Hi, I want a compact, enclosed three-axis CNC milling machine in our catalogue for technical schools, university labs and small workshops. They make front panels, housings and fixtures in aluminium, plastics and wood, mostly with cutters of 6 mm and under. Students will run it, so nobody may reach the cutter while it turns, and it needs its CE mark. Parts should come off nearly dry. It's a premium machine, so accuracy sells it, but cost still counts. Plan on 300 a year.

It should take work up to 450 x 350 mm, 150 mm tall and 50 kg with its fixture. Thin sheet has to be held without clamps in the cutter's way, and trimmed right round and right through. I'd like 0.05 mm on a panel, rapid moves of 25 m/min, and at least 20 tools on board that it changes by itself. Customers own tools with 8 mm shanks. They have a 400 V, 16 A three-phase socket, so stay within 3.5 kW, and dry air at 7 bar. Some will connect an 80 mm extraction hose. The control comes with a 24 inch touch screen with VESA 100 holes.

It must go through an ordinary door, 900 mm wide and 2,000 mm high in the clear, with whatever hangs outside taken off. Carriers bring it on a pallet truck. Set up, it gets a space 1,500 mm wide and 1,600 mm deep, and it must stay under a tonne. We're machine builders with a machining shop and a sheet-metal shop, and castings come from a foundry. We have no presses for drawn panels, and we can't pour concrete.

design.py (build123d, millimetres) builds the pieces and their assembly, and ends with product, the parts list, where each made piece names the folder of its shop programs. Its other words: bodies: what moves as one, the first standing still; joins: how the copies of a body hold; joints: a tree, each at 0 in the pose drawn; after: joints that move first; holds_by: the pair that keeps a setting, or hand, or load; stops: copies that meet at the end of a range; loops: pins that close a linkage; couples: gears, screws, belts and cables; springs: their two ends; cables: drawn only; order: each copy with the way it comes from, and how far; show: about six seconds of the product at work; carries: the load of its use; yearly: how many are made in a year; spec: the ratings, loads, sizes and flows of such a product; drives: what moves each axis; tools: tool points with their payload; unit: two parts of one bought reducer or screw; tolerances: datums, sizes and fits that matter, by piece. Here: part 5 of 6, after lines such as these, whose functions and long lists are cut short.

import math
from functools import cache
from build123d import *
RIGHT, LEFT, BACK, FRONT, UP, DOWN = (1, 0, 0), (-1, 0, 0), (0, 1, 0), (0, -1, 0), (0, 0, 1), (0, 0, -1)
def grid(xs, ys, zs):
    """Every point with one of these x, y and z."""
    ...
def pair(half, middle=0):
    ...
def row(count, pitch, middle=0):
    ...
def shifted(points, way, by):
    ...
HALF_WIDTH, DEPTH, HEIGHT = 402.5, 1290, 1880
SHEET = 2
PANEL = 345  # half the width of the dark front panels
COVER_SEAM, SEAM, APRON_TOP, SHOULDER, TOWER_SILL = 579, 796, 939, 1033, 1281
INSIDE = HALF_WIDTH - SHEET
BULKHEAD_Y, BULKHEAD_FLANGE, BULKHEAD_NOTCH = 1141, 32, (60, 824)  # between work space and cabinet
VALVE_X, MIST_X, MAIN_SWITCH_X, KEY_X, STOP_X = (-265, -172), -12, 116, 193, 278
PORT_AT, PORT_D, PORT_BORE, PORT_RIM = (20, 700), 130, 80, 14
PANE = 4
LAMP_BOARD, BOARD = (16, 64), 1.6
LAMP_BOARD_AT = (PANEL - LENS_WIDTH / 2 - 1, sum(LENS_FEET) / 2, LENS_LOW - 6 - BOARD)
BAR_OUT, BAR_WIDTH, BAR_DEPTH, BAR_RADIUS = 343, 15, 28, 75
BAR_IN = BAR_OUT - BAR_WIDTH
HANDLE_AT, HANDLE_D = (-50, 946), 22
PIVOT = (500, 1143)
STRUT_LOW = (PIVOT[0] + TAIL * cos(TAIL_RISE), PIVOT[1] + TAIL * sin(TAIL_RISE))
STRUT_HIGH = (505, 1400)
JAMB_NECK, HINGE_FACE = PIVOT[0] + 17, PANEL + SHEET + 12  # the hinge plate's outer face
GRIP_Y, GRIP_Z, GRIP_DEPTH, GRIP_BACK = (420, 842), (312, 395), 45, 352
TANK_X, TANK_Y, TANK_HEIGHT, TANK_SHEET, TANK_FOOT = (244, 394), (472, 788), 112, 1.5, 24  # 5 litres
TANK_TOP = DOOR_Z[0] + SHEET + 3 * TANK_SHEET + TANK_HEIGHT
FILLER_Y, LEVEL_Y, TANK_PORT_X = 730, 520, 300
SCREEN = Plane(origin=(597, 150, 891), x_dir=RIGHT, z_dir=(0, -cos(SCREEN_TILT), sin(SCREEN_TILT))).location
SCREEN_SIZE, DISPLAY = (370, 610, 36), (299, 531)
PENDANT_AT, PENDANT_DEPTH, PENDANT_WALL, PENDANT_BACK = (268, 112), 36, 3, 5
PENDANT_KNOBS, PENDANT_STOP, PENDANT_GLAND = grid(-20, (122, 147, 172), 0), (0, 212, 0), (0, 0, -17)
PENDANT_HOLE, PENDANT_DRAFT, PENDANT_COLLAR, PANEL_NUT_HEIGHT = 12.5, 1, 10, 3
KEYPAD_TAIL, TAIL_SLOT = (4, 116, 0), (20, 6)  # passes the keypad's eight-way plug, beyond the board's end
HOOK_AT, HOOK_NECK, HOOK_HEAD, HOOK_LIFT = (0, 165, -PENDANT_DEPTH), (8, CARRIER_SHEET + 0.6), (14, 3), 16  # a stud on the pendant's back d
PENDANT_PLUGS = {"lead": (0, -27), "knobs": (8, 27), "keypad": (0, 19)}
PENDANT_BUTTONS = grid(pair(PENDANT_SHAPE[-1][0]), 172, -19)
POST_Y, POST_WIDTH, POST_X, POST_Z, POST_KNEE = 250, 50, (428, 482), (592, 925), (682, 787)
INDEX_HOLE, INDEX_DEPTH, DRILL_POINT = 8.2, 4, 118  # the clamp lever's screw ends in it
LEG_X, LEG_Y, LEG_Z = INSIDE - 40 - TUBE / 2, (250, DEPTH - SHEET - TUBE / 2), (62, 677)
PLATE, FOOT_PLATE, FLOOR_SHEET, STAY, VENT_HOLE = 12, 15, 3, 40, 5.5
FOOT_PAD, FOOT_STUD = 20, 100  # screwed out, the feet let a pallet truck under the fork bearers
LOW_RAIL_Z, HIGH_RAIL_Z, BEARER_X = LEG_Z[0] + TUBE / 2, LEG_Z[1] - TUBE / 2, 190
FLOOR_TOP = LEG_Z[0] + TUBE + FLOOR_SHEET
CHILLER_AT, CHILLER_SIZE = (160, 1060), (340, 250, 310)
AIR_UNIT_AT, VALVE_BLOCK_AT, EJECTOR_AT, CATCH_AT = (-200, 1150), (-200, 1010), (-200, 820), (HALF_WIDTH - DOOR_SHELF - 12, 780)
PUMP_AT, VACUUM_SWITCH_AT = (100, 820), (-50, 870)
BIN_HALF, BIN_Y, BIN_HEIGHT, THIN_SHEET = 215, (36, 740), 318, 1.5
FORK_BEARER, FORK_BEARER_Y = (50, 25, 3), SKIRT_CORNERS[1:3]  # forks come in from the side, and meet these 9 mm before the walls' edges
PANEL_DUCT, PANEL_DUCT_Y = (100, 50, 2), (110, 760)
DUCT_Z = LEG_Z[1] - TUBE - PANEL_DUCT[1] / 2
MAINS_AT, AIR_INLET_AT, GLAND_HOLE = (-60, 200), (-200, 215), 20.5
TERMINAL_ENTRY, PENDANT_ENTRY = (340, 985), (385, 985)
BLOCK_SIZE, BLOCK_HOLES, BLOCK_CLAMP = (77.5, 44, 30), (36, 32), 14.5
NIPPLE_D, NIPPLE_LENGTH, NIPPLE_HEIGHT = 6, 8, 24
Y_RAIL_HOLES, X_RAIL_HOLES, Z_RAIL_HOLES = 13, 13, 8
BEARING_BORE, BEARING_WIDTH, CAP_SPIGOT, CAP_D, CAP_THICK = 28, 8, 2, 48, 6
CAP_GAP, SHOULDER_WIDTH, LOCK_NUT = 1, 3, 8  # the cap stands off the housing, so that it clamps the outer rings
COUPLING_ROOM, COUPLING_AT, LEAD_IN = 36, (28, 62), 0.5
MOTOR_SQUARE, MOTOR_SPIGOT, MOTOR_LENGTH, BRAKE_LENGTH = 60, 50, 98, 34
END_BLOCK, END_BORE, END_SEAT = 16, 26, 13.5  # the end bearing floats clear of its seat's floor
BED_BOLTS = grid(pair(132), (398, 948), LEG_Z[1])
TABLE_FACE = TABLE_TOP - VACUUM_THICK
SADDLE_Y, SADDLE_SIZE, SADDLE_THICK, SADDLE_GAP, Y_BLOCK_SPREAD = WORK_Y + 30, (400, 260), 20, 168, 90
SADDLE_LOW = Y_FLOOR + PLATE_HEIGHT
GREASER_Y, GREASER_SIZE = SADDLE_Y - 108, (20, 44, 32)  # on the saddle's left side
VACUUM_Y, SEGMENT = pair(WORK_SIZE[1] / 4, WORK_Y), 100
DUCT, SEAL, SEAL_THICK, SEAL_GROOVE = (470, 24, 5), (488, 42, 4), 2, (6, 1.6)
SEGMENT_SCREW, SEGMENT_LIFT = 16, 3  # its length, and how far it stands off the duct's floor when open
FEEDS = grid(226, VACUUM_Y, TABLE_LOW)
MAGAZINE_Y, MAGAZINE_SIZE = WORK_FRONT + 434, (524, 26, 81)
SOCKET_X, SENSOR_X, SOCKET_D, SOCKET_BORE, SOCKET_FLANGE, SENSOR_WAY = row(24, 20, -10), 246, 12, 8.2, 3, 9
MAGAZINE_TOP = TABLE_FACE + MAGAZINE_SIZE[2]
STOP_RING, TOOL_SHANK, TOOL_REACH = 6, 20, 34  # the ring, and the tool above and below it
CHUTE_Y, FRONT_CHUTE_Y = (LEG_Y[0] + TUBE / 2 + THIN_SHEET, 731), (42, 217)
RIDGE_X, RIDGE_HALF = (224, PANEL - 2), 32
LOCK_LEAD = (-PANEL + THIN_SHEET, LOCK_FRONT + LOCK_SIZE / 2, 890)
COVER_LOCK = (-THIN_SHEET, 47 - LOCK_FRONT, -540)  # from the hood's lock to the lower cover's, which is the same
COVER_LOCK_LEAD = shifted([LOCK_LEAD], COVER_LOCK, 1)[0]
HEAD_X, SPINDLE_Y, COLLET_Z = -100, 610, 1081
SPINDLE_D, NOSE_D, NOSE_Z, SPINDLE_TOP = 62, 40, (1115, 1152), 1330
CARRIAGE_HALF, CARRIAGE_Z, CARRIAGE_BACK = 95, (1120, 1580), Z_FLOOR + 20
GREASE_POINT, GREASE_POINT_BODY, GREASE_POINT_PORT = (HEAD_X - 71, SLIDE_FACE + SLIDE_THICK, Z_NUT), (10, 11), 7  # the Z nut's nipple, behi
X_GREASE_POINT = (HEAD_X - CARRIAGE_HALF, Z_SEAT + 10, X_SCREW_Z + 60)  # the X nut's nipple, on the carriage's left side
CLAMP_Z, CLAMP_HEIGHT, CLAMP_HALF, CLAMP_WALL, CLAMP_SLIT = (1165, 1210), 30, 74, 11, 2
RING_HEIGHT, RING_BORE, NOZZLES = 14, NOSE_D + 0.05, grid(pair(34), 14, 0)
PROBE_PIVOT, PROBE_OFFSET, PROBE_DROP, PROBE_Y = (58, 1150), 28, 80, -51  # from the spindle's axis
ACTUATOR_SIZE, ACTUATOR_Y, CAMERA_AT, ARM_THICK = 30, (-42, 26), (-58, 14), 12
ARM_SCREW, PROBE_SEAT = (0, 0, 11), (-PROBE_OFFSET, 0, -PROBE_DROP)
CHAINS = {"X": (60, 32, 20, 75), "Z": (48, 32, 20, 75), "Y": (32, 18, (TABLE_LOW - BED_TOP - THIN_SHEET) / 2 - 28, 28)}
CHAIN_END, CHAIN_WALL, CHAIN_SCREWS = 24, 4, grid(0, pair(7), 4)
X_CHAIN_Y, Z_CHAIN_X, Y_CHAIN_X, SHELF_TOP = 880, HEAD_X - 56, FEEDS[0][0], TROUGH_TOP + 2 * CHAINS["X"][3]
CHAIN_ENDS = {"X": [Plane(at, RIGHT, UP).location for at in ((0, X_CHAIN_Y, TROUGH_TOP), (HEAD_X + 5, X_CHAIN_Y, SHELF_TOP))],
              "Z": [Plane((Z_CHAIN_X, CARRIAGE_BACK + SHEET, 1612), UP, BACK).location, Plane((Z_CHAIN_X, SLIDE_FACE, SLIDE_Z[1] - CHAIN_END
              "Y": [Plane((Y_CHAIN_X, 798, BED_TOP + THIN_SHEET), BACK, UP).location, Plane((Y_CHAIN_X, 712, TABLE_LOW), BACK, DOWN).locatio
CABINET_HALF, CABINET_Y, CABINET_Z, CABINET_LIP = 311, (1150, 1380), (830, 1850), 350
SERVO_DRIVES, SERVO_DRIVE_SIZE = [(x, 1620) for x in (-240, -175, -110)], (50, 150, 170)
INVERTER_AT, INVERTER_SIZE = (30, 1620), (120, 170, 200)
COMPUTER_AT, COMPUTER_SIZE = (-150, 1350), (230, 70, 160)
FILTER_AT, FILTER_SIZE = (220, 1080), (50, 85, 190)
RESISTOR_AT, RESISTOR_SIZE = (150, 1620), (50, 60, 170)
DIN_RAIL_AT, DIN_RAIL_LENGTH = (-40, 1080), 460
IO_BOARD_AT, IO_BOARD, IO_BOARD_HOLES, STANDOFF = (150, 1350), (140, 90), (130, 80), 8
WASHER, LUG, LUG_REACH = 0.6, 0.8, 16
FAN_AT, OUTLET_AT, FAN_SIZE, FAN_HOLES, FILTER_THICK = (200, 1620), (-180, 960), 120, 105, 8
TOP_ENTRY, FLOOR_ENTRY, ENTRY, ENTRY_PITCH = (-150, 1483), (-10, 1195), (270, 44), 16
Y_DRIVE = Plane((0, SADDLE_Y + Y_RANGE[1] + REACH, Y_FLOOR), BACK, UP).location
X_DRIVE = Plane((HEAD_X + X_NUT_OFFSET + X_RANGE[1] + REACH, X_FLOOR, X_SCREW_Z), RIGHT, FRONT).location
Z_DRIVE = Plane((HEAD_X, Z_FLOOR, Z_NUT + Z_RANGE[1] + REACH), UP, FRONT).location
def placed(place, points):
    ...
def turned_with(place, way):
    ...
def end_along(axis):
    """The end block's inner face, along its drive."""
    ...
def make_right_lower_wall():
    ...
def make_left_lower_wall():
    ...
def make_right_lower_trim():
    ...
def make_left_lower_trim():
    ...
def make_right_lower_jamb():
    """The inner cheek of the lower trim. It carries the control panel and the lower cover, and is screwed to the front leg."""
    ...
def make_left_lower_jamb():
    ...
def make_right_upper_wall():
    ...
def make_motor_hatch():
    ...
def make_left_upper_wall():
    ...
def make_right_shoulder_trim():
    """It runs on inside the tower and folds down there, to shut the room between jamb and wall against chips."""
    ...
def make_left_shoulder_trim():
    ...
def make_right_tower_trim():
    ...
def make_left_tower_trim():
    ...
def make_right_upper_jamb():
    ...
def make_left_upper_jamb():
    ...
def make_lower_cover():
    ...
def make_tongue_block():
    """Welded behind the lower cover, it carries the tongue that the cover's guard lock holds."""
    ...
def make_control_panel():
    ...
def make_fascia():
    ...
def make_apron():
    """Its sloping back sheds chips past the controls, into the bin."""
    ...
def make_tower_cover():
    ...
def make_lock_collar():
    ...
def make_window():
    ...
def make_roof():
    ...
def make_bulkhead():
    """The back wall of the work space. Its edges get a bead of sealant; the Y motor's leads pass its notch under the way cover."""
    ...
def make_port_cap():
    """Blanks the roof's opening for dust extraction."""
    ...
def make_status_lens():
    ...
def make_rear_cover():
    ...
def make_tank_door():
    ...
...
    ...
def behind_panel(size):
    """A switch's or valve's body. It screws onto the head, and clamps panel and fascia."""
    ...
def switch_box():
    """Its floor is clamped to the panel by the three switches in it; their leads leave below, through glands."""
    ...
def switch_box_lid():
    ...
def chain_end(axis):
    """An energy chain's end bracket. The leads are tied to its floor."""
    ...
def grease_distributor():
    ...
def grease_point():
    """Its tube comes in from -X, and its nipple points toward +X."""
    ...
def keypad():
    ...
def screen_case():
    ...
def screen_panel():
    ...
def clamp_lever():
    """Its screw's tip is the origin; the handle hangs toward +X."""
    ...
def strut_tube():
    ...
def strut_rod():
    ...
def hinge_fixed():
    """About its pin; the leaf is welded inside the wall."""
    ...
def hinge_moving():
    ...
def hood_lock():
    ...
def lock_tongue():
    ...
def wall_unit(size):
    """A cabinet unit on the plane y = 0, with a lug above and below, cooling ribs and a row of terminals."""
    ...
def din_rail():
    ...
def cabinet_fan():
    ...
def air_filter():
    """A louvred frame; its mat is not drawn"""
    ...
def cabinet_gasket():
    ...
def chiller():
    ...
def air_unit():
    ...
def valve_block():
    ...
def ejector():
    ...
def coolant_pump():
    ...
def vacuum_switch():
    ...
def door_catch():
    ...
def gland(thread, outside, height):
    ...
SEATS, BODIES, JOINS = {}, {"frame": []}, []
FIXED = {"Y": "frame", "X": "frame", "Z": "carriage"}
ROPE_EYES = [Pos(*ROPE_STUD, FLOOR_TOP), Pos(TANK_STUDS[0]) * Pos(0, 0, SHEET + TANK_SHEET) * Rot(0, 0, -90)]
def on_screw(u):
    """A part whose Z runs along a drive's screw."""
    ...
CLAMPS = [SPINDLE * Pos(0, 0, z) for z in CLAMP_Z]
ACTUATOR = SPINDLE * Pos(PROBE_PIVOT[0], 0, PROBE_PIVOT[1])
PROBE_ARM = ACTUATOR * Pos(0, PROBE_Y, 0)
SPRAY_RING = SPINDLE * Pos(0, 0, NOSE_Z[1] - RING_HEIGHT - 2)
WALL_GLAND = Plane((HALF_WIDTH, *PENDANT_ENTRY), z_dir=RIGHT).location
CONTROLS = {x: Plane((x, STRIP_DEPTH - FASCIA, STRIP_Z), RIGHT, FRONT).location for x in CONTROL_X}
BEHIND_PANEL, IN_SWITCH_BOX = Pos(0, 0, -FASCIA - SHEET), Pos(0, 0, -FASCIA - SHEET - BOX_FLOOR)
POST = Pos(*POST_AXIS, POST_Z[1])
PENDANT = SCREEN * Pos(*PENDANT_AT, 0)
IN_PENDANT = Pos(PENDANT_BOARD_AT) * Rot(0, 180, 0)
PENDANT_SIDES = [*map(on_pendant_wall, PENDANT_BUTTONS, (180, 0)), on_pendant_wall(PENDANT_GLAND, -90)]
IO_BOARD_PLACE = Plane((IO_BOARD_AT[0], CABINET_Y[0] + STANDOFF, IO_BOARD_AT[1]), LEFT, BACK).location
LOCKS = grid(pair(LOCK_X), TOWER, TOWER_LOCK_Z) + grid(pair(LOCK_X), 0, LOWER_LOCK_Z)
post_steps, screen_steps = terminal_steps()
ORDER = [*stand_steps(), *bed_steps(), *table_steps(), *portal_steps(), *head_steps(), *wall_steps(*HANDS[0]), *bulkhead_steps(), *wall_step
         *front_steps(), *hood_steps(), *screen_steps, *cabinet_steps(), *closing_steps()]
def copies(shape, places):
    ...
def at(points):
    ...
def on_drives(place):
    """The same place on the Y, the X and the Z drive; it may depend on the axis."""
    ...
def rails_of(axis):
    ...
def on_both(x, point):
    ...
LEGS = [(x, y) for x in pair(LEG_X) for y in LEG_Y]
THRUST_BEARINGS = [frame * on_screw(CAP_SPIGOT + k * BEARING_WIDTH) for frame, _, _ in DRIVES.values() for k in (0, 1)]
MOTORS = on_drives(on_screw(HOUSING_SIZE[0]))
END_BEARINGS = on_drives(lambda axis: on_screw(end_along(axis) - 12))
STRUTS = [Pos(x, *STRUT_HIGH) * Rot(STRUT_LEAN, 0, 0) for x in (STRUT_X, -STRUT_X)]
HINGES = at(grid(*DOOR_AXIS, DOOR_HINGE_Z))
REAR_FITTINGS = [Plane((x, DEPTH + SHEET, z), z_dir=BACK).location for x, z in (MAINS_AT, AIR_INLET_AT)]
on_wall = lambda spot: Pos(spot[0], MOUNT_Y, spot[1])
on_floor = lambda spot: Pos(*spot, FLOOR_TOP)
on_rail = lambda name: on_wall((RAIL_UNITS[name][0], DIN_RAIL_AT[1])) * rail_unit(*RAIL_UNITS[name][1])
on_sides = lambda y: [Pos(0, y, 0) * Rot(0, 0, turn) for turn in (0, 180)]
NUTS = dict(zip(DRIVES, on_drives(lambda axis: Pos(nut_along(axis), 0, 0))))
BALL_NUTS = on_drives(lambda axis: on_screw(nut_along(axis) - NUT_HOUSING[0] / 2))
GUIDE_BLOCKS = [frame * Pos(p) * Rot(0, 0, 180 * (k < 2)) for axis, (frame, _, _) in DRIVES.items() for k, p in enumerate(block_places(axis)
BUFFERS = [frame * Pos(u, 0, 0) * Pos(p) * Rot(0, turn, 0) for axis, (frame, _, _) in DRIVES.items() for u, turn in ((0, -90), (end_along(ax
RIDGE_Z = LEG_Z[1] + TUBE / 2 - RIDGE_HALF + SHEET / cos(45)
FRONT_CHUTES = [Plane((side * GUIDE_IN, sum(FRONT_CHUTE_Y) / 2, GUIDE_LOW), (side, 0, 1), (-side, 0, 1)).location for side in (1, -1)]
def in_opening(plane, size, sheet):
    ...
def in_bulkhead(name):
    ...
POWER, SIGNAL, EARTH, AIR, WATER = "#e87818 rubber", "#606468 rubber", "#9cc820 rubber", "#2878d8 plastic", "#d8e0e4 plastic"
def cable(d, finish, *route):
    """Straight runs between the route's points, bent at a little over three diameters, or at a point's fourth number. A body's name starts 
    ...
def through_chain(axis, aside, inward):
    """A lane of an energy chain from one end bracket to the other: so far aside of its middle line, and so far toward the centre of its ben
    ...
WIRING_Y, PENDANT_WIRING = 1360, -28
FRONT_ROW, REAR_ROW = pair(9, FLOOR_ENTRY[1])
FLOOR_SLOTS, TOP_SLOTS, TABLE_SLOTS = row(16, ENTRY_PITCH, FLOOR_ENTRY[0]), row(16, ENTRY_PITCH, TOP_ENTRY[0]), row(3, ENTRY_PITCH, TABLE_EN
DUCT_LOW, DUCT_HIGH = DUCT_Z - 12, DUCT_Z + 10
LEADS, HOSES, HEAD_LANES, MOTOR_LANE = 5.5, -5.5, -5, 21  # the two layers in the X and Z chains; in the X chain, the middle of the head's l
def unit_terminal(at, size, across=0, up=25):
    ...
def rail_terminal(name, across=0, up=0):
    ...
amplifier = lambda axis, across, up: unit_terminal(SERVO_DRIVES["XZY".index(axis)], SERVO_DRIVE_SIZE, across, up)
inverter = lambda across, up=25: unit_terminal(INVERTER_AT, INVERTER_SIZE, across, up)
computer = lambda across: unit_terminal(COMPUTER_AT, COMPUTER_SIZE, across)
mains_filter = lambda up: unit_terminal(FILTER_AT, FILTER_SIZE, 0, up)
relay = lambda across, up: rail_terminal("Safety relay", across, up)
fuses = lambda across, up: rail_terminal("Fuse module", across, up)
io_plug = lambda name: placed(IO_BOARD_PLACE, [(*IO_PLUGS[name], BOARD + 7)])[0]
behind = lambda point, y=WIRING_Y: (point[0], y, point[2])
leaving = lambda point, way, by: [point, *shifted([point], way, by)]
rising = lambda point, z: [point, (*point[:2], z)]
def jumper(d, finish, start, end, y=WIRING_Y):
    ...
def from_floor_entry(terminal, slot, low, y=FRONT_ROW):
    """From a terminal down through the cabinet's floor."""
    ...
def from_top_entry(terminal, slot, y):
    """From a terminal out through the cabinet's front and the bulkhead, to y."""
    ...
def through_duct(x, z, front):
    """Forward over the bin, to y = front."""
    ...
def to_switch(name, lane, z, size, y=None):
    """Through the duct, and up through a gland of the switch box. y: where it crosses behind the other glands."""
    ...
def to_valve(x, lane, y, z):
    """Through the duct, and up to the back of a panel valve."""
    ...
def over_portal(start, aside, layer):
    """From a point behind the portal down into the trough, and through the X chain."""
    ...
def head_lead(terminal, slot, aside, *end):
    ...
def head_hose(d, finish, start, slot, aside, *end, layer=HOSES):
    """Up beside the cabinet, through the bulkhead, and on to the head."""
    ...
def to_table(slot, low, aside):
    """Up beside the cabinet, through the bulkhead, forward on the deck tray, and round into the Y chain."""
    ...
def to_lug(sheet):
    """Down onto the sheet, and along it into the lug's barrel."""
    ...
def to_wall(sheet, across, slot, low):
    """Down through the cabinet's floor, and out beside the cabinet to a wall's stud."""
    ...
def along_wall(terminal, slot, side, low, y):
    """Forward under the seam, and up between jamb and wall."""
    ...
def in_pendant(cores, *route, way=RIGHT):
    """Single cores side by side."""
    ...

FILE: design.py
def from_pendant_gland(layer):
    z = PENDANT_GLAND[2] - 1.2 * layer
    return [(0, 0, z), (0, 14, z), (0, 26, PENDANT_WIRING - 1.2 * layer)]


def pendant_plug(name, across=0, level=PENDANT_WIRING):
    """From a plug on the pendant's board to the level where its leads run."""
    return rising(placed(IN_PENDANT, [(PENDANT_PLUGS[name][0] + across, PENDANT_PLUGS[name][1], BOARD + 7)])[0], level)


def round_door_hinge(y, z, aside):
    """Forward beside the bin, and over to the tank's lance."""
    x = BIN_HALF + 13
    return [(x, BIN_Y[1] + 90, z), (x, y, z), (x + 34, y, z), "tank door", (TANK_PORT_X + aside, LEVEL_Y, TANK_TOP + 45), (TANK_PORT_X + aside, LEVEL_Y, TANK_TOP + 10)]


def grease_line(k, *end):
    """From the distributor round the saddle's front."""
    x, z = -SADDLE_SIZE[0] / 2 - GREASER_SIZE[0] / 2, SADDLE_LOW + 4 + 3.5 * k
    return cable(3, WATER, "table", (x, GREASER_Y - GREASER_SIZE[1] / 2, z), (x, GREASE_Y, z), (end[0][0] - 30, GREASE_Y, z), *end)


def to_rear_block(nipple):
    x, y, z = nipple
    inside = x - math.copysign(35, x)
    return [(inside, GREASE_Y, z), (inside, y + 20, z), (x, y + 20, z), nipple]


valve_port = lambda k, y=0: (row(5, 19, VALVE_BLOCK_AT[0])[k], VALVE_BLOCK_AT[1] + y, FLOOR_TOP + 62)
on_spindle = lambda x, y: (HEAD_X + x, SPINDLE_Y + y)
on_actuator = lambda y: (*on_spindle(PROBE_PIVOT[0] + 8, y), PROBE_PIVOT[1] + ACTUATOR_SIZE / 2)
on_pump = lambda x, y: (PUMP_AT[0] + x, PUMP_AT[1] + y, FLOOR_TOP + 80)
on_vacuum_switch = lambda plate, y: (pair(24, VACUUM_SWITCH_AT[0])[plate], VACUUM_SWITCH_AT[1] + y, FLOOR_TOP + 60)
FITTINGS = [on_spindle(*p) for p in SPINDLE_PORTS]
SEALING_AIR_OUTLET = (AIR_UNIT_AT[0] - 48, AIR_UNIT_AT[1], FLOOR_TOP + 90)
CHILLER_TOP, EJECTOR_TOP = FLOOR_TOP + CHILLER_SIZE[2], FLOOR_TOP + 50
Y_PLUG, X_PLUG, Z_PLUG = (placed(motor, [(-MOTOR_SQUARE / 2 - 7, 0, length - 13)])[0] for motor, length in zip(MOTORS, (MOTOR_LENGTH, MOTOR_LENGTH, MOTOR_LENGTH + BRAKE_LENGTH)))
SCREEN_PORT, SCREEN_OUT = placed(SCREEN, grid(-110, 164, (-SCREEN_SIZE[2], -SCREEN_SIZE[2] - 98)))
LAMP_PLUG = (LAMP_BOARD_AT[0], LAMP_BOARD_AT[1], LAMP_BOARD_AT[2] - 6)
PROBE_BODY = PROBE_ARM.position + Vector(-PROBE_OFFSET, -10, -PROBE_DROP - 12)
FLOOR_EYE, DOOR_EYE = (placed(eye, [(LUG_REACH, 0, 2.8)])[0] for eye in ROPE_EYES)
GREASE_Y, UNDER_TABLE = SADDLE_Y - SADDLE_SIZE[1] / 2 - 28, through_chain("Y", 0, 0)[-1].Z
BLOCK_NIPPLES = [placed(block, [(BLOCK_SIZE[0] / 2 + NIPPLE_LENGTH, 0, NIPPLE_HEIGHT)])[0] for block in GUIDE_BLOCKS[:4]]  # of Y: front right, front left, rear right, rear left
NUT_ROOT, NUT_TIP = map(Vector, placed(BALL_NUTS[0], NUT_NIPPLE))
NUT_BEND = NUT_TIP + (NUT_TIP - NUT_ROOT) * 2
Z_NUT_PORT, Z_GREASE_PORT = placed(BALL_NUTS[2], NUT_NIPPLE)[1], (GREASE_POINT[0] + GREASE_POINT_BODY[0] / 2, GREASE_POINT[1] + GREASE_POINT_PORT, GREASE_POINT[2])
X_NUT_PORT, X_GREASE_PORT = placed(BALL_NUTS[1], NUT_NIPPLE)[1], (X_GREASE_POINT[0] - GREASE_POINT_PORT, X_GREASE_POINT[1] + GREASE_POINT_BODY[0] / 2, X_GREASE_POINT[2])
PENDANT_LEAD = cable(6.5, "#484848 rubber", *along_wall(relay(16, -18), 13, 1, 756, PENDANT_ENTRY[0]), (PANEL + 12, *PENDANT_ENTRY), (SCREEN.position.X + 86, *PENDANT_ENTRY),
                     *placed(SCREEN, [(86, 40, -SCREEN_SIZE[2] - 10), (86, 0, -20)]))
PENDANT_LEAD["through"] += [["frame", (719, 150, 735), (0.35, 0.1, -0.93)], ["frame", (796, 168, 611), RIGHT], ["frame", (846, 170, 730), (0.12, 0, 1)],
                            *[["frame", point, turned_with(SCREEN, BACK)] for point in placed(PENDANT, grid(0, (-22, 0), PENDANT_GLAND[2]))]]

CABLES = [
    # Mains
    cable(13, "black rubber", (MAINS_AT[0] - 200, 1370, 7), (MAINS_AT[0], 1370, 7), (MAINS_AT[0], 1370, MAINS_AT[1]), (MAINS_AT[0], 1100, MAINS_AT[1]), (MAINS_AT[0], 1100, DUCT_LOW),
          *to_switch("mains in", 14, DUCT_LOW, 48)),
    cable(13, "black rubber", *from_floor_entry(rail_terminal("Breaker", 0, -12), 10, DUCT_LOW), *to_switch("mains out", FLOOR_SLOTS[10], DUCT_LOW, 48)),
    jumper(10, "black rubber", rail_terminal("Breaker", 0, 12), mains_filter(38)),
    jumper(10, "black rubber", mains_filter(12), rail_terminal("Terminal block", 40, -6)),
    jumper(10, "black rubber", rail_terminal("Terminal block", -40, -6), rail_terminal("Contactor", 0, -12)),
    jumper(6, "black rubber", rail_terminal("Terminal block", -25, 8), rail_terminal("Power supply", 0, -22)),
    jumper(10, "black rubber", rail_terminal("Contactor", 16, 12), inverter(35)),
    *[jumper(7, "black rubber", rail_terminal("Contactor", across, 12), amplifier(axis, 11, 12)) for axis, across in zip("XZY", (-16, -7, 2))],
    jumper(6, POWER, inverter(48, 10), unit_terminal(RESISTOR_AT, RESISTOR_SIZE, 0, 10), WIRING_Y - 16),
    cable(8, "black rubber", *from_floor_entry(rail_terminal("Terminal block", -10, -6), 14, 540), (200, 1130, 540), (200, 1130, CHILLER_TOP)),
    # Protective earth
    cable(4, EARTH, *leaving(rail_terminal("Terminal block", 30, 8), BACK, 30), (75, 1232, 1000), *to_lug("Cabinet")),
    cable(4, EARTH, *from_floor_entry(rail_terminal("Terminal block", 8, -6), 6, 470, REAR_ROW), *to_lug("Floor plate")),
    cable(4, EARTH, *from_floor_entry(rail_terminal("Terminal block", 20, -6), 7, DUCT_HIGH, REAR_ROW), *through_duct(20, DUCT_HIGH, 88), *to_lug("Control panel")),
    cable(4, EARTH, *leaving(rail_terminal("Terminal block", 42, 8), BACK, 60), (86, 1290, 960), (86, 1325, 960), *to_lug("Cabinet cover")),
    cable(4, EARTH, *from_floor_entry(rail_terminal("Terminal block", -4, 2), 3, 730, REAR_ROW), *to_lug("Rear cover")),
    to_wall("Left upper wall", -13, 0, 790), to_wall("Left lower wall", -22, 2, 690), to_wall("Right lower wall", 14, 12, 690), to_wall("Right upper wall", 26, 15, 790),
    # 24 V, safety circuit and control bus
    jumper(6, SIGNAL, rail_terminal("Power supply", 0, 22), fuses(0, -16)),
    jumper(6, SIGNAL, fuses(-14, 16), computer(-90)),
    jumper(6, SIGNAL, fuses(14, 16), io_plug("supply")),
    jumper(7, SIGNAL, fuses(-14, 4), relay(0, 18)),  # three circuits: the relay's own, the drives' and the pendant's
    jumper(4, SIGNAL, fuses(14, 4), rail_terminal("Standstill monitor", 0, 6)),
    jumper(4, SIGNAL, inverter(-18, 40), rail_terminal("Standstill monitor", 0, 18)),
    jumper(4, SIGNAL, rail_terminal("Standstill monitor", 0, -6), relay(16, 18)),
    jumper(5, SIGNAL, relay(0, 6), rail_terminal("Contactor", 16, 0)),
    *[jumper(4, SIGNAL, relay(-16, up), amplifier(axis, 0, 25)) for axis, up in zip("XZY", (20, 12, 4))],
    jumper(4, SIGNAL, relay(8, 12), inverter(18)),
    jumper(4, SIGNAL, relay(-16, -4), computer(15)),
    jumper(5, SIGNAL, computer(95), io_plug("bus")),
    jumper(5, SIGNAL, computer(75), inverter(0)),
    *[jumper(5, SIGNAL, computer(across), amplifier(axis, 11, 38)) for axis, across in zip("XZY", (-60, -20, 30))],
    cable(4, SIGNAL, io_plug("fan"), (io_plug("fan")[0], WIRING_Y + 14, io_plug("fan")[2]), (FAN_AT[0], WIRING_Y + 14, FAN_AT[1] - 110), (FAN_AT[0], WIRING_Y + 14, FAN_AT[1] - FAN_SIZE / 2)),
    cable(6, SIGNAL, *from_floor_entry(relay(0, -18), 12, DUCT_HIGH), *to_switch("stop", 40, DUCT_HIGH, 42, 96)),
    cable(5, SIGNAL, *from_floor_entry(relay(0, -6), 11, DUCT_HIGH), *to_switch("key", 30, DUCT_HIGH, 42, 88)),
    cable(7, SIGNAL, *along_wall(relay(-16, -18), 1, -1, 770, LOCK_LEAD[1]), (-INSIDE + 20, LOCK_LEAD[1], LOCK_LEAD[2] - 35), (-INSIDE + 20, *LOCK_LEAD[1:]), LOCK_LEAD),  # solenoid and contacts
    cable(7, SIGNAL, *from_floor_entry(relay(16, -6), 4, 600, REAR_ROW), (-INSIDE + 18, REAR_ROW, 600), (-INSIDE + 18, 260, 600),
          (-PANEL - 25, COVER_LOCK_LEAD[1], 600), (-PANEL - 25, *COVER_LOCK_LEAD[1:]), COVER_LOCK_LEAD),  # the same for the lower cover
    *[cable(CHAIN_WALL, "black plastic", FIXED[axis], *through_chain(axis, aside, inward))
      for axis, (width, height, _, _) in CHAINS.items() for aside in pair((width - CHAIN_WALL) / 2) for inward in pair((height - CHAIN_WALL) / 2)],
    # Motors and encoders
    *[cable(d, finish, *from_floor_entry(amplifier("Y", -11, up), slot, 802), (x, Y_PLUG[1] + 38, 802), (x, Y_PLUG[1] + 38, Y_PLUG[2]), (x, Y_PLUG[1] + 11, Y_PLUG[2]))
      for d, finish, slot, up in ((8, POWER, 8, 12), (6, SIGNAL, 9, 38)) for x in [FLOOR_SLOTS[slot]]],
    *[cable(d, finish, *from_top_entry(amplifier("X", -11, up), slot, y), (TOP_SLOTS[slot], y, z), (x, y, z), (x, X_PLUG[1], z), (x, X_PLUG[1], X_PLUG[2] + 18))
      for d, finish, up, slot, y, x, z in ((8, POWER, 12, 10, 1075, X_PLUG[0] + 5, 1425), (6, SIGNAL, 38, 11, 1060, X_PLUG[0] - 5, 1437))],
    *[cable(d, finish, *run, (x, run[-1].Y, run[-1].Z), (x, run[-1].Y, z), (HEAD_X + 50, CARRIAGE_BACK + 40, z), (HEAD_X + 50, Z_PLUG[1], z), (HEAD_X + 18, Z_PLUG[1], z))
      for d, finish, up, slot, layer, x, z in ((8, POWER, 12, 7, HOSES, HEAD_X - 34, Z_PLUG[2] - 5), (6, SIGNAL, 38, 8, LEADS, HEAD_X - 46, Z_PLUG[2] + 5))
      for run in [over_portal(from_top_entry(amplifier("Z", -11, up), slot, BULKHEAD_Y), MOTOR_LANE, layer)]],
    cable(10, POWER, *head_lead(inverter(-35), 0, -14, *on_spindle(0, 10), SPINDLE_TOP + 20)),
    cable(4, SIGNAL, *head_lead(inverter(-18), 1, -6, *on_spindle(-19, 14), SPINDLE_TOP)),
    # Sensors, valves, pump and light
    *[cable(3, SIGNAL, *head_lead(io_plug(name), slot, aside, *on_actuator(y))) for name, slot, aside, y in (("raised", 2, -1.5, -6), ("lowered", 3, 2, -13))],
    cable(4, SIGNAL, *head_lead(computer(45), 4, 6, HEAD_X + 48, 569, 1194), (HEAD_X + 48, 538, 1194), (HEAD_X + 48, 538, 1165),
          "probe arm", PROBE_BODY + Vector(0, -16, 25), PROBE_BODY + Vector(0, -16, 0), PROBE_BODY),
    cable(4, SIGNAL, *head_lead(computer(55), 5, 11, *on_spindle(*CAMERA_AT), CLAMP_Z[0] + 12)),
    cable(4, SIGNAL, *from_floor_entry(computer(65), 15, 790), *to_table(0, 790, 7), (Y_CHAIN_X + 7, 680, UNDER_TABLE), (262, 680, UNDER_TABLE), (278, MAGAZINE_Y, 880),
          (SENSOR_X, MAGAZINE_Y, 880), (SENSOR_X, MAGAZINE_Y, MAGAZINE_TOP - 12)),
    cable(4, SIGNAL, *from_top_entry(io_plug("lamp"), 13, 1100), (LAMP_PLUG[0], 1100, TOP_ENTRY[1]), (LAMP_PLUG[0], 1100, 1760), (*LAMP_PLUG[:2], 1760), LAMP_PLUG),
    cable(4, SIGNAL, *from_floor_entry(io_plug("pressure"), 0, 220), (FLOOR_SLOTS[0], AIR_UNIT_AT[1], 220), (AIR_UNIT_AT[0] + 48, AIR_UNIT_AT[1], 220)),
    *[cable(d, SIGNAL, *from_floor_entry(terminal, slot, z), (FLOOR_SLOTS[slot], y, z), (FLOOR_SLOTS[slot], y, FLOOR_TOP + 20), (VALVE_BLOCK_AT[0] + 50, y, FLOOR_TOP + 20))
      for d, terminal, slot, y, z in ((7, io_plug("valves"), 1, VALVE_BLOCK_AT[1] + 20, 320), (4, rail_terminal("Standstill monitor", 0, -18), 2, VALVE_BLOCK_AT[1] - 20, 340))],
    *[cable(4, SIGNAL, *from_floor_entry(io_plug(name), slot, 360), *rising(on_vacuum_switch(plate, 11), 360)[::-1]) for plate, (name, slot) in enumerate((("front", 3), ("rear", 6)))],
    cable(4, SIGNAL, *from_floor_entry(io_plug("pump"), 13, 480), *rising(on_pump(-20, 24), 480)[::-1]),
    cable(4, SIGNAL, *from_floor_entry(io_plug("level"), 5, 470), (FLOOR_SLOTS[5], 920, 470), (BIN_HALF + 13, 900, 360), *round_door_hinge(480, 360, 6)),
    # Terminal and pendant
    cable(8, "black rubber", *along_wall(computer(5), 14, 1, 770, TERMINAL_ENTRY[0]), (PANEL + 12, *TERMINAL_ENTRY), (SCREEN_OUT[0], *TERMINAL_ENTRY), SCREEN_PORT),
    PENDANT_LEAD,
    *in_pendant(4, *from_pendant_gland(-1), *pendant_plug("lead", 0, PENDANT_WIRING + 1.2)[::-1]),
    *in_pendant(4, *from_pendant_gland(0), (20, 150, PENDANT_WIRING), *shifted(PENDANT_BUTTONS[1:], LEFT, 13)),
    *in_pendant(4, *[(side * x, PENDANT_BUTTONS[0][1] + y, z) for side, leg in ((1, 1), (-1, -1)) for x, y, z in ((32, 2, -21), (20, 14, -26))[::leg]], way=BACK),
    *in_pendant(4, *from_pendant_gland(1), *grid(12, (140, 190), PENDANT_WIRING - 1.2), *rising((*PENDANT_STOP[:2], -20), PENDANT_WIRING - 1.2)[::-1]),
    *[core for (x, y, _), across in zip(PENDANT_KNOBS, (4, 0, -4))
      for core in in_pendant(3, *pendant_plug("knobs", across), (-8 - across, y - 14, PENDANT_WIRING), (x, y, PENDANT_WIRING), (x, y, -16))],
    cable(0.6, "white rubber", *placed(PENDANT, [*rising(KEYPAD_TAIL, -25), *pendant_plug("keypad", 0, -25)[::-1]])),  # the keypad's flat tail
    # The tank door's check rope
    cable(3, "stainless steel", *leaving(FLOOR_EYE, RIGHT, 24), (FLOOR_EYE[0] + 36, 345, FLOOR_EYE[2]), "tank door", *leaving(DOOR_EYE, FRONT, 85)[::-1]),
    # Cooling water
    *[head_hose(6, WATER, rising((CHILLER_AT[0] - port, CHILLER_AT[1] + 90, CHILLER_TOP + 16), z), slot, aside, *FITTINGS[k], SPINDLE_TOP + 14)
      for k, slot, aside, port, z in ((0, 7, 16, 100, 500), (2, 4, -9.5, 70, 512))],
    # Air: supply, the spindle's sealing air, collet, probe actuator
    cable(8, AIR, (AIR_INLET_AT[0], DEPTH - 6, AIR_INLET_AT[1]), (AIR_INLET_AT[0], AIR_UNIT_AT[1] + 28, AIR_INLET_AT[1])),
    cable(8, AIR, (AIR_UNIT_AT[0] + 24, AIR_UNIT_AT[1] - 28, FLOOR_TOP + 16), (AIR_UNIT_AT[0] + 24, VALVE_BLOCK_AT[1] + 45, FLOOR_TOP + 16)),
    head_hose(6, AIR, [*leaving(SEALING_AIR_OUTLET, LEFT, 40), *rising((-300, 1220, SEALING_AIR_OUTLET[2]), 570)], 5, 3.5, *FITTINGS[3], SPINDLE_TOP + 14, layer=0),
    head_hose(6, AIR, rising(valve_port(2, 25), 400), 1, -3, *FITTINGS[1], SPINDLE_TOP + 14),
    head_hose(4, AIR, rising(valve_port(0, 25), 380), 2, 3.5, *on_actuator(-22)),
    head_hose(4, AIR, rising(valve_port(1, 25), 390), 3, 16, *on_actuator(-32), layer=LEADS),
    # Mist: air by the needle valve to the pump, liquid from the tank, and a coaxial hose to each nozzle
    cable(6, AIR, *rising(valve_port(3, -25), DUCT_HIGH), *to_valve(MIST_X - 8, MIST_X - 8, 82, DUCT_HIGH)),
    cable(6, AIR, *rising(on_pump(-35, 24), 520), (MIST_X + 8, PANEL_DUCT_Y[1] + 140, DUCT_HIGH), *to_valve(MIST_X + 8, MIST_X + 8, 82, DUCT_HIGH)),
    cable(4, WATER, *rising(on_pump(35, -10), 350), *round_door_hinge(465, 350, -6)),
    *[head_hose(6, AIR, [*rising(on_pump(port, 24), z), (-300, 1080, z)], slot, aside, *on_spindle(*NOZZLES[k][:2]), NOSE_Z[1] - 2)
      for k, slot, aside, port, z in ((0, 6, 9.5, 5, 540), (1, 0, -16, 25, 552))],
    # Vacuum: from the ejector to each hand valve, on through its switch, and to its plate
    cable(6, AIR, *rising(valve_port(4, -25), 240), *rising((valve_port(4)[0], EJECTOR_AT[1], EJECTOR_TOP), 240)[::-1]),
    *[hose for plate, (x, z, lanes) in enumerate(zip(VALVE_X, (DUCT_LOW, DUCT_HIGH), ((-42, -34), (-42, -34)))) for hose in (
        cable(6, AIR, *rising((EJECTOR_AT[0] - 30 + 30 * plate, EJECTOR_AT[1], EJECTOR_TOP), z), *to_valve(x - 8, lanes[0], 90, z)),
        cable(6, AIR, *rising(on_vacuum_switch(plate, -11), z), *to_valve(x + 8, lanes[1], 82, z)))],
    *[cable(6, AIR, *rising(on_vacuum_switch(plate, 0), z), (300, 1000, z), *to_table(2 - plate, z, aside), *jog, (x, y + 18, UNDER_TABLE))
      for plate, ((x, y, _), z, aside, jog) in enumerate(zip(FEEDS, (562, 570), (-7.5, 0),
                                                             ([(Y_CHAIN_X + dx, y, UNDER_TABLE) for dx, y in ((-7.5, 685), (-16, 645), (-16, 500), (0, 450))], [])))],
    # Grease for the Y axis
    grease_line(0, behind(BLOCK_NIPPLES[1], GREASE_Y), BLOCK_NIPPLES[1]),
    grease_line(1, *to_rear_block(BLOCK_NIPPLES[3])),
    grease_line(2, behind(tuple(NUT_BEND), GREASE_Y), NUT_BEND, NUT_TIP),
    grease_line(3, *to_rear_block(BLOCK_NIPPLES[2])),
    grease_line(4, behind(BLOCK_NIPPLES[0], GREASE_Y), BLOCK_NIPPLES[0]),
    # Grease for the Z nut: over the left rail, between its two blocks
    cable(3, WATER, "slide", *leaving(Z_GREASE_PORT, RIGHT, 11), behind(Z_NUT_PORT, Z_GREASE_PORT[1]), Z_NUT_PORT),
    # Grease for the X nut: under the upper left block, and down behind the edge of the screw's cover
    cable(3, WATER, "carriage", X_GREASE_PORT, behind(X_GREASE_PORT, X_NUT_PORT[1]), X_NUT_PORT),
]


if __name__ == "__main__":
    assembly = Compound(children=[
        *copies(make_leg(), [Pos(x, y, LEG_MIDDLE) * Rot(0, 0, 180 * (y == LEG_Y[0])) * Rot(0, -90, 0) for x, y in LEGS]),  # Leg
        *copies(make_cross_rail(), at(grid(0, LEG_Y, (LOW_RAIL_Z, HIGH_RAIL_Z)))),  # Cross rail
        *copies(make_long_rail(), [Pos(x, sum(LEG_Y) / 2, z) * Rot(0, 0, 90) for half, z in ((LEG_X, LOW_RAIL_Z), (BEARER_X, HIGH_RAIL_Z)) for x in pair(half)]),  # Long rail
        *copies(make_foot_plate(), [Pos(x, y, LEG_Z[0] - FOOT_PLATE) for x, y in LEGS]),  # Foot plate
        *copies(make_bed_pad(), [Pos(p) * Rot(0, 0, 180 * (p[0] < 0)) for p in BED_BOLTS]),  # Bed pad
        make_terminal_stay(),  # Terminal stay-1
        make_floor_plate(),  # Floor plate-1
        *copies(make_fork_bearer(), at(grid(pair(LEG_X), 0, LEG_Z[0] - FORK_BEARER[1] / 2))),  # Fork bearer
        Pos(0, 0, DUCT_Z) * make_panel_duct(),  # Panel duct-1
        *copies(make_leg_ridge(), at(grid(pair(sum(RIDGE_X) / 2), LEG_Y[0], RIDGE_Z))),  # Leg ridge
        *copies(bed_shim(), at(shifted(BED_BOLTS, UP, PLATE))),  # Bed shim
        *copies(round_part([(0, 0), (35, 0), (35, 8), (14, FOOT_PAD), (8, FOOT_PAD), (8, FOOT_PAD + FOOT_STUD), (0, FOOT_PAD + FOOT_STUD)]), [Pos(x, y, 0) for x, y in LEGS]),  # Levelling foot
        *copies(hex_nut(16, 24, 14.8), [Pos(x, y, LEG_Z[0] - FOOT_PLATE - 14.8) for x, y in LEGS]),  # Foot nut
        on_floor(CHILLER_AT) * chiller(),  # Chiller-1
        on_floor(AIR_UNIT_AT) * air_unit(),  # Air service unit-1
        on_floor(VALVE_BLOCK_AT) * valve_block(),  # Valve block-1
        on_floor(EJECTOR_AT) * ejector(),  # Vacuum ejector-1
        on_floor(VACUUM_SWITCH_AT) * vacuum_switch(),  # Vacuum switch-1
        on_floor(PUMP_AT) * coolant_pump(),  # Coolant pump-1
        on_floor(CATCH_AT) * door_catch(),  # Door catch-1
        make_bed(),  # Bed-1
        make_portal(),  # Portal-1
        make_right_deck_tray(),  # Right deck tray-1
        make_left_deck_tray(),  # Left deck tray-1
        make_cable_trough(),  # Cable trough-1
        *copies(chain_end("X"), CHAIN_ENDS["X"]),  # X chain end
        *copies(chain_end("Y"), CHAIN_ENDS["Y"]),  # Y chain end
        *copies(chain_end("Z"), CHAIN_ENDS["Z"]),  # Z chain end
        *copies(profile_rail(Y_RAIL_HOLES), rails_of("Y")),  # Y rail
        *copies(profile_rail(X_RAIL_HOLES), rails_of("X")),  # X rail
        *copies(profile_rail(Z_RAIL_HOLES), rails_of("Z")),  # Z rail
        *copies(guide_block(), GUIDE_BLOCKS),  # Guide block
        *copies(make_drive_housing(), on_drives(Pos())),  # Drive housing
        *copies(make_bearing_cap(), on_drives(on_screw(0))),  # Bearing cap
        *copies(make_end_block(), on_drives(lambda axis: Pos(end_along(axis), 0, 0))),  # End block
        *copies(make_nut_housing(), [NUTS["Y"], NUTS["Z"]]),  # Nut housing
        NUTS["X"] * make_nut_bridge(),  # Nut bridge-1
        X_DRIVE * make_screw_cover(),  # Screw cover-1
        *copies(ring(12, 19.9, (0, BEARING_WIDTH)), THRUST_BEARINGS),  # Thrust bearing inner
        *copies(ring(20, BEARING_BORE, (0, BEARING_WIDTH)), THRUST_BEARINGS),  # Thrust bearing outer
        *copies(ring(10, 15.1, (0, BEARING_WIDTH)), END_BEARINGS),  # End bearing inner
        *copies(ring(15.2, END_BORE, (0, BEARING_WIDTH)), END_BEARINGS),  # End bearing outer
        Y_DRIVE * on_screw(0) * ball_screw("Y"),  # Y ball screw-1
        X_DRIVE * on_screw(0) * ball_screw("X"),  # X ball screw-1
        Z_DRIVE * on_screw(0) * ball_screw("Z"),  # Z ball screw-1
        *copies(ball_nut(), BALL_NUTS),  # Ball nut
        *copies(hex_nut(12, 17, LOCK_NUT), on_drives(on_screw(CAP_SPIGOT + 2 * BEARING_WIDTH))),  # Lock nut
        *copies(coupling(), on_drives(on_screw(COUPLING_AT[0]))),  # Coupling
        *copies(servo_stator(MOTOR_LENGTH), MOTORS[:2]),  # Motor stator
        *copies(servo_rotor(), MOTORS[:2]),  # Motor rotor
        MOTORS[2] * servo_stator(MOTOR_LENGTH + BRAKE_LENGTH),  # Z motor stator-1
        MOTORS[2] * servo_rotor(),  # Z motor rotor-1
        *copies(buffer(), BUFFERS),  # Buffer
        make_saddle(),  # Saddle-1
        grease_distributor(),  # Grease distributor-1
        make_way_cover(),  # Way cover-1
        make_table(),  # Table-1
        *copies(make_duct_seal(), at(grid(0, VACUUM_Y, TABLE_FACE - SEAL_GROOVE[1]))),  # Duct seal
        *copies(make_vacuum_plate(), at(grid(0, VACUUM_Y, TABLE_FACE))),  # Vacuum plate
        *copies(push_in_elbow(), [Pos(p) * Rot(0, 180, 0) for p in FEEDS]),  # Vacuum elbow
        make_magazine(),  # Magazine-1
        *copies(make_tool_socket(), at(grid(SOCKET_X, MAGAZINE_Y, MAGAZINE_TOP))),  # Tool socket
        Pos(SENSOR_X, MAGAZINE_Y, MAGAZINE_TOP) * threaded_body(12, 12, [(8, 0), (8, 8), (4, 9), (4, 21)]),  # Length sensor-1
        *copies(cutter(), [SPINDLE * Pos(0, 0, COLLET_Z - STOP_RING), *at(grid(SOCKET_X[::2], MAGAZINE_Y, MAGAZINE_TOP + SOCKET_FLANGE))]),  # End mill
        make_carriage(),  # Carriage-1
        make_cable_bracket(),  # Cable bracket-1
        make_slide(),  # Slide-1
        *copies(grease_point(), [Plane(GREASE_POINT, LEFT, BACK).location, Plane(X_GREASE_POINT, FRONT, LEFT).location]),  # Grease point
        *copies(make_spindle_cradle(), CLAMPS),  # Spindle cradle
        *copies(make_spindle_cap(), CLAMPS),  # Spindle cap
        SPINDLE * spindle_housing(),  # Spindle housing-1
        SPINDLE * spindle_shaft(),  # Spindle shaft-1
        SPRAY_RING * make_spray_ring(),  # Spray ring-1
        *copies(nozzle(), [SPRAY_RING * Pos(p) * Rot(0, 0, math.degrees(math.atan2(p[1], p[0]))) for p in NOZZLES]),  # Nozzle
        ACTUATOR * actuator_case(),  # Actuator case-1
        ACTUATOR * actuator_shaft(),  # Actuator shaft-1
        ACTUATOR * make_probe_seat(),  # Probe seat-1
        PROBE_ARM * make_probe_arm(),  # Probe arm-1

        PROBE_ARM * Pos(PROBE_SEAT) * probe(),  # Touch probe-1
        CLAMPS[0] * Pos(*CAMERA_AT, 0) * Rot(180, 0, 0) * threaded_body(12, 12, [(12, 0), (12, 20), (9, 22), (9, 28)]),  # Camera-1
        make_head_cover(),  # Head cover-1
        make_right_lower_wall(),  # Right lower wall-1
        make_left_lower_wall(),  # Left lower wall-1
        make_right_lower_trim(),  # Right lower trim-1
        make_left_lower_trim(),  # Left lower trim-1
        make_right_lower_jamb(),  # Right lower jamb-1
        make_left_lower_jamb(),  # Left lower jamb-1
        make_right_upper_wall(),  # Right upper wall-1
        make_motor_hatch(),  # Motor hatch-1
        make_left_upper_wall(),  # Left upper wall-1
        make_right_shoulder_trim(),  # Right shoulder trim-1
        make_left_shoulder_trim(),  # Left shoulder trim-1
        make_right_tower_trim(),  # Right tower trim-1
        make_left_tower_trim(),  # Left tower trim-1
        make_right_upper_jamb(),  # Right upper jamb-1
        make_left_upper_jamb(),  # Left upper jamb-1
        make_right_chip_guide(),  # Right chip guide-1
        make_left_chip_guide(),  # Left chip guide-1
        *copies(make_front_chute_end(), on_sides(CHUTE_Y[0] - THIN_SHEET / 2)),  # Front chute end
        *copies(make_rear_chute_end(), on_sides(CHUTE_Y[1] + THIN_SHEET / 2)),  # Rear chute end
        *copies(make_front_chip_guide(), FRONT_CHUTES),  # Front chip guide
        make_bulkhead(),  # Bulkhead-1
        in_bulkhead("Head entry plate"),  # Head entry plate-1
        in_bulkhead("Hose entry plate"),  # Hose entry plate-1
        in_bulkhead("Table entry plate"),  # Table entry plate-1
        make_bin_body(),  # Bin body-1
        *copies(make_bin_side(), at(grid(0, (BIN_Y[0], BIN_Y[1] - THIN_SHEET), 0))),  # Bin side
        make_apron(),  # Apron-1
        make_control_panel(),  # Control panel-1
        make_fascia(),  # Fascia-1
        *copies(valve_lever(), [CONTROLS[x] for x in VALVE_X]),  # Vacuum lever
        CONTROLS[MIST_X] * threaded_body(22, 16, [(13, 0), (13, 4), (8, 6), (8, 22), (11, 24), (11, 52), (9, 54)]),  # Mist knob-1
        CONTROLS[MAIN_SWITCH_X] * main_switch_knob(),  # Main switch knob-1
        CONTROLS[KEY_X] * key_switch(),  # Key switch-1
        CONTROLS[STOP_X] * round_part([(11.1, 0), (16, 0), (18, 14), (18, 20), (11.1, 20)]),  # Stop collar-1
        CONTROLS[STOP_X] * Pos(0, 0, 20) * threaded_body(22, 36, [(13, 0), (13, 8), (17, 10), (17, 22), (14, 26)]),  # Stop button-1
        *copies(behind_panel((36, 40, 44)), [CONTROLS[x] * BEHIND_PANEL for x in VALVE_X]),  # Valve body
        CONTROLS[MIST_X] * BEHIND_PANEL * behind_panel((36, 40, 44)),  # Mist valve body-1
        switch_box(),  # Switch box-1
        switch_box_lid(),  # Switch box lid-1
        CONTROLS[MAIN_SWITCH_X] * IN_SWITCH_BOX * behind_panel((48, 48, 56)),  # Main switch body-1
        *copies(behind_panel((30, 42, 44)), [CONTROLS[x] * IN_SWITCH_BOX for x in (KEY_X, STOP_X)]),  # Contact block
        make_lower_cover(),  # Lower cover-1
        make_tongue_block(),  # Tongue block-1
        make_tower_cover(),  # Tower cover-1
        *copies(make_lock_collar(), [Plane(p, z_dir=FRONT).location for p in LOCKS]),  # Lock collar
        make_window(),  # Window-1
        make_roof(),  # Roof-1
        Pos(*PORT_AT, HEIGHT) * make_port_cap(),  # Port cap-1
        make_status_lens(),  # Status lens-1
        Pos(LAMP_BOARD_AT) * make_lamp_board(),  # Lamp board-1
        make_rear_cover(),  # Rear cover-1
        REAR_FITTINGS[0] * gland(20, 26, 24),  # Mains gland-1
        REAR_FITTINGS[1] * gland(20, 24, 30),  # Air inlet-1
        *copies(hex_nut(20, 26, 5), [place * Pos(0, 0, -SHEET - 5) for place in REAR_FITTINGS]),  # Gland nut
        make_tank_door(),  # Tank door-1
        make_door_grip(),  # Door grip-1
        *copies(make_grip_end(), at(grid(0, (GRIP_Y[0] - SHEET, GRIP_Y[1]), 0))),  # Grip end
        *copies(hinge_fixed(), HINGES),  # Hinge pin
        *copies(hinge_moving(), HINGES),  # Hinge leaf
        make_hinge_post(),  # Hinge post-1
        make_tank_body(),  # Tank body-1
        make_tank_lid(),  # Tank lid-1
        Pos(TANK_PORT_X, FILLER_Y, TANK_TOP) * plug(40, [(25, 0), (25, 12), (23, 14)], [(0, -10)]),  # Filler cap-1
        Pos(TANK_PORT_X, LEVEL_Y, TANK_TOP) * plug(24, [(16, 0), (16, 10)], [(0, 8 - TANK_HEIGHT), (6, 8 - TANK_HEIGHT), (6, -10)]),  # Suction lance-1
        make_right_hood_bar(),  # Right hood bar-1
        make_left_hood_bar(),  # Left hood bar-1
        make_hood_pane(),  # Hood pane-1
        make_hood_rail(),  # Hood rail-1
        Pos(0, *HANDLE_AT) * make_handle(),  # Handle-1
        *copies(make_side_pane(), at(grid((BAR_IN - PANE, -BAR_IN), 0, 0))),  # Side pane
        *copies(lock_tongue(), [Pos(), Pos(COVER_LOCK)]),  # Lock tongue
        *copies(hood_lock(), [Pos(), Pos(COVER_LOCK)]),  # Hood lock
        *copies(round_part([(0, -3), (4.2, -3), (5, 0), (0, 0)]), [Pos(x, 13, APRON_TOP) * Rot(180, 0, 0) for x in pair(280)]),  # Hood bumper
        *copies(round_part([(4, -9), (4.7, -9), (5.02, -8.3), (5.02, 0), (7.5, 0), (7.5, 1.8), (4, 1.8)]), on_both(BAR_OUT, PIVOT)),  # Pivot bush
        *copies(make_hinge_plate(), at(grid((HINGE_FACE - PLATE, -HINGE_FACE), 0, 0))),  # Hinge plate
        *copies(make_pivot_pin(), on_both(BAR_IN, PIVOT)),  # Pivot pin
        *copies(make_strut_stud(), on_both(HINGE_FACE, STRUT_HIGH)),  # Strut stud
        *copies(make_strut_pin(), on_both(BAR_IN, STRUT_LOW)),  # Strut pin
        *copies(make_strut_spacer(), on_both(BAR_OUT, STRUT_LOW)),  # Strut spacer
        *copies(strut_tube(), STRUTS),  # Strut tube
        *copies(strut_rod(), STRUTS),  # Strut rod
        *copies(e_clip(), SEATS["Pin clip"]),  # Pin clip
        make_terminal_post(),  # Terminal post-1
        POST * make_swivel_pin(),  # Swivel pin-1
        POST * Pos(INDEX_AT) * Pos(-INDEX_DEPTH - 0.4, 0, 0) * Rot(0, 90, 0) * clamp_lever(),  # Clamp lever-1
        Pos(sum(ARM_X) / 2, POST_Y, ARM_Z) * make_terminal_arm(),  # Terminal arm-1
        SCREEN * make_terminal_carrier(),  # Terminal carrier-1
        SCREEN * screen_case(),  # Screen case-1
        SCREEN * screen_panel(),  # Screen panel-1
        Plane((INSIDE, *TERMINAL_ENTRY), z_dir=RIGHT).location * round_part([(6, -2), (11, -2), (11, 0), (GLAND_HOLE / 2, 0), (GLAND_HOLE / 2, SHEET), (14, SHEET), (14, 4), (6, 4)]),  # Wall grommet-1
        PENDANT * make_pendant_shell(),  # Pendant shell-1
        PENDANT * Pos(0, 0, -PENDANT_DEPTH) * make_pendant_back(),  # Pendant back-1
        PENDANT * Pos(HOOK_AT) * make_pendant_hook(),  # Pendant hook-1
        PENDANT * IN_PENDANT * make_pendant_board(),  # Pendant board-1
        PENDANT * keypad(),  # Keypad-1
        *copies(threaded_body(12, 16, [(9, 0), (9, 4), (8, 14)]), [PENDANT * Pos(p) for p in PENDANT_KNOBS]),  # Override knob
        PENDANT * Pos(PENDANT_STOP) * ring(12.2, 26, (0, PENDANT_COLLAR)),  # Pendant stop collar-1
        PENDANT * Pos(PENDANT_STOP) * Pos(0, 0, PENDANT_COLLAR) * threaded_body(12, 20 + PENDANT_COLLAR, [(13, 0), (16, 2), (16, 12), (13, 16)]),  # Pendant stop button-1
        *copies(threaded_body(12, 12, [(14.5, 0), (14.5, 8), (12, 11)]), PENDANT_SIDES[:2]),  # Enabling button
        *copies(gland(12, 17, 22), [PENDANT_SIDES[2], WALL_GLAND]),  # Pendant gland
        make_cabinet(),  # Cabinet-1
        UPSIDE_DOWN * make_cabinet_top(),  # Cabinet top-1
        make_cabinet_floor(),  # Cabinet floor-1
        cabinet_gasket(),  # Cabinet gasket-1
        make_cabinet_cover(),  # Cabinet cover-1
        *copies(make_cover_end(), [Pos(), UPSIDE_DOWN]),  # Cover end
        *copies(wall_unit(SERVO_DRIVE_SIZE), map(on_wall, SERVO_DRIVES)),  # Servo amplifier
        on_wall(INVERTER_AT) * wall_unit(INVERTER_SIZE),  # Spindle inverter-1
        on_wall(RESISTOR_AT) * wall_unit(RESISTOR_SIZE),  # Braking resistor-1
        on_wall(COMPUTER_AT) * wall_unit(COMPUTER_SIZE),  # Control computer-1
        on_wall(FILTER_AT) * wall_unit(FILTER_SIZE),  # Mains filter-1
        on_wall(DIN_RAIL_AT) * din_rail(),  # Top-hat rail-1
        on_rail("Breaker"),  # Breaker-1
        on_rail("Contactor"),  # Contactor-1
        on_rail("Power supply"),  # Power supply-1
        on_rail("Safety relay"),  # Safety relay-1
        on_rail("Terminal block"),  # Terminal block-1
        on_rail("Standstill monitor"),  # Standstill monitor-1
        on_rail("Fuse module"),  # Fuse module-1
        IO_BOARD_PLACE * make_io_board(),  # IO board-1
        Plane((FAN_AT[0], CABINET_Y[1] - SHEET, FAN_AT[1]), RIGHT, FRONT).location * cabinet_fan(),  # Cabinet fan-1
        *copies(air_filter(), [Plane((x, CABINET_Y[1], z), RIGHT, BACK).location for x, z in (FAN_AT, OUTLET_AT)]),  # Air filter
        in_opening(Plane((TOP_ENTRY[0], CABINET_Y[0], TOP_ENTRY[1]), RIGHT, BACK), ENTRY, SHEET),  # Top entry plate-1
        in_opening(Plane((*FLOOR_ENTRY, CABINET_Z[0]), RIGHT, UP), ENTRY, SHEET),  # Floor entry plate-1
        *copies(cap_screw(3, 8), SEATS["Cap screw M3x8"]),  # Cap screw M3x8
        *copies(cap_screw(4, 12), SEATS["Cap screw M4x12"]),  # Cap screw M4x12
        *copies(cap_screw(4, 20), SEATS["Cap screw M4x20"]),  # Cap screw M4x20
        *copies(cap_screw(4, 25), SEATS["Cap screw M4x25"]),  # Cap screw M4x25
        *copies(cap_screw(5, 16), SEATS["Cap screw M5x16"]),  # Cap screw M5x16
        *copies(cap_screw(5, 20), SEATS["Cap screw M5x20"]),  # Cap screw M5x20
        *copies(cap_screw(5, 30), SEATS["Cap screw M5x30"]),  # Cap screw M5x30
        *copies(cap_screw(5, 45), SEATS["Cap screw M5x45"]),  # Cap screw M5x45
        *copies(cap_screw(6, 20), SEATS["Cap screw M6x20"]),  # Cap screw M6x20
        *copies(cap_screw(6, 25), SEATS["Cap screw M6x25"]),  # Cap screw M6x25
        *copies(cap_screw(6, 40), SEATS["Cap screw M6x40"]),  # Cap screw M6x40
        *copies(cap_screw(8, 60), SEATS["Cap screw M8x60"]),  # Cap screw M8x60
        *copies(cap_screw(12, 30), SEATS["Cap screw M12x30"]),  # Cap screw M12x30
        *copies(cap_screw(12, 120), SEATS["Cap screw M12x120"]),  # Cap screw M12x120
        *copies(button_screw(4, 10), SEATS["Button screw M4x10"]),  # Button screw M4x10
        *copies(button_screw(5, 10), SEATS["Button screw M5x10"]),  # Button screw M5x10
        *copies(button_screw(5, 20), SEATS["Button screw M5x20"]),  # Button screw M5x20
        *copies(button_screw(6, 12), SEATS["Button screw M6x12"]),  # Button screw M6x12
        *copies(plain_pin(4, (-8, 0)), SEATS["Set screw M4x8"]),  # Set screw M4x8
        *copies(plain_pin(4, (-16, 0)), SEATS["Set screw M4x16"]),  # Set screw M4x16
        *copies(tapping_screw(), SEATS["Tapping screw"]),  # Tapping screw
        *copies(plain_pin(6, (0, 16)), SEATS["Dowel 6x16"]),  # Dowel 6x16
        *copies(plain_pin(6, (0, 24)), SEATS["Hard dowel 6x24"]),  # Hard dowel 6x24
        *copies(plain_pin(10, (0, 32)), SEATS["Dowel 10x32"]),  # Dowel 10x32
        *copies(ring(5.3, 10, (0, WASHER)), SEATS["Toothed lock washer"]),  # Toothed lock washer
        *copies(ring_lug(), SEATS["Earth lug"]),  # Earth lug
        *copies(ring_lug(), SEATS["Rope eye"]),  # Rope eye
        *copies(ring(3, 6, (0, SEGMENT_SCREW)), SEATS["Segment screw"]),  # Segment screw
        *copies(hex_nut(12, 15, PANEL_NUT_HEIGHT), SEATS["Panel nut"]),  # Panel nut
        *copies(hex_nut(12, 15, PANEL_NUT_HEIGHT), SEATS["Pendant gland nut"]),  # Pendant gland nut
        *copies(clinch_nut(4, 7.9, 2), SEATS["Clinch nut M4"]),  # Clinch nut M4
        *copies(clinch_nut(5, 8.7, 2), SEATS["Clinch nut M5"]),  # Clinch nut M5
        *copies(clinch_nut(6, 11, 4), SEATS["Clinch nut M6"]),  # Clinch nut M6
        *copies(plain_pin(5, (0, 12)), SEATS["Clinch stud M5x12"]),  # Clinch stud M5x12
        *copies(ring(3, 4.2, (0, STANDOFF)), SEATS["Standoff M3x8"]),  # Standoff M3x8
        *copies(hex_nut(5, 8, 4.7), SEATS["Nut M5"]),  # Nut M5
    ])

# ---------------------------------------------------------------- Product

WHITE, DARK, GREY, STAND_GREY = "#ececec paint", "#38383a paint", "#8a8c90 paint", "#55585c paint"
ALUMINIUM, SHEET_STEEL, STEEL, STAINLESS = "aluminium 6061-T6", "steel DC01", "mild steel S235", "stainless steel 304"
hands = lambda *parts: [f"{hand} {part}" for hand in ("Right", "Left") for part in parts]
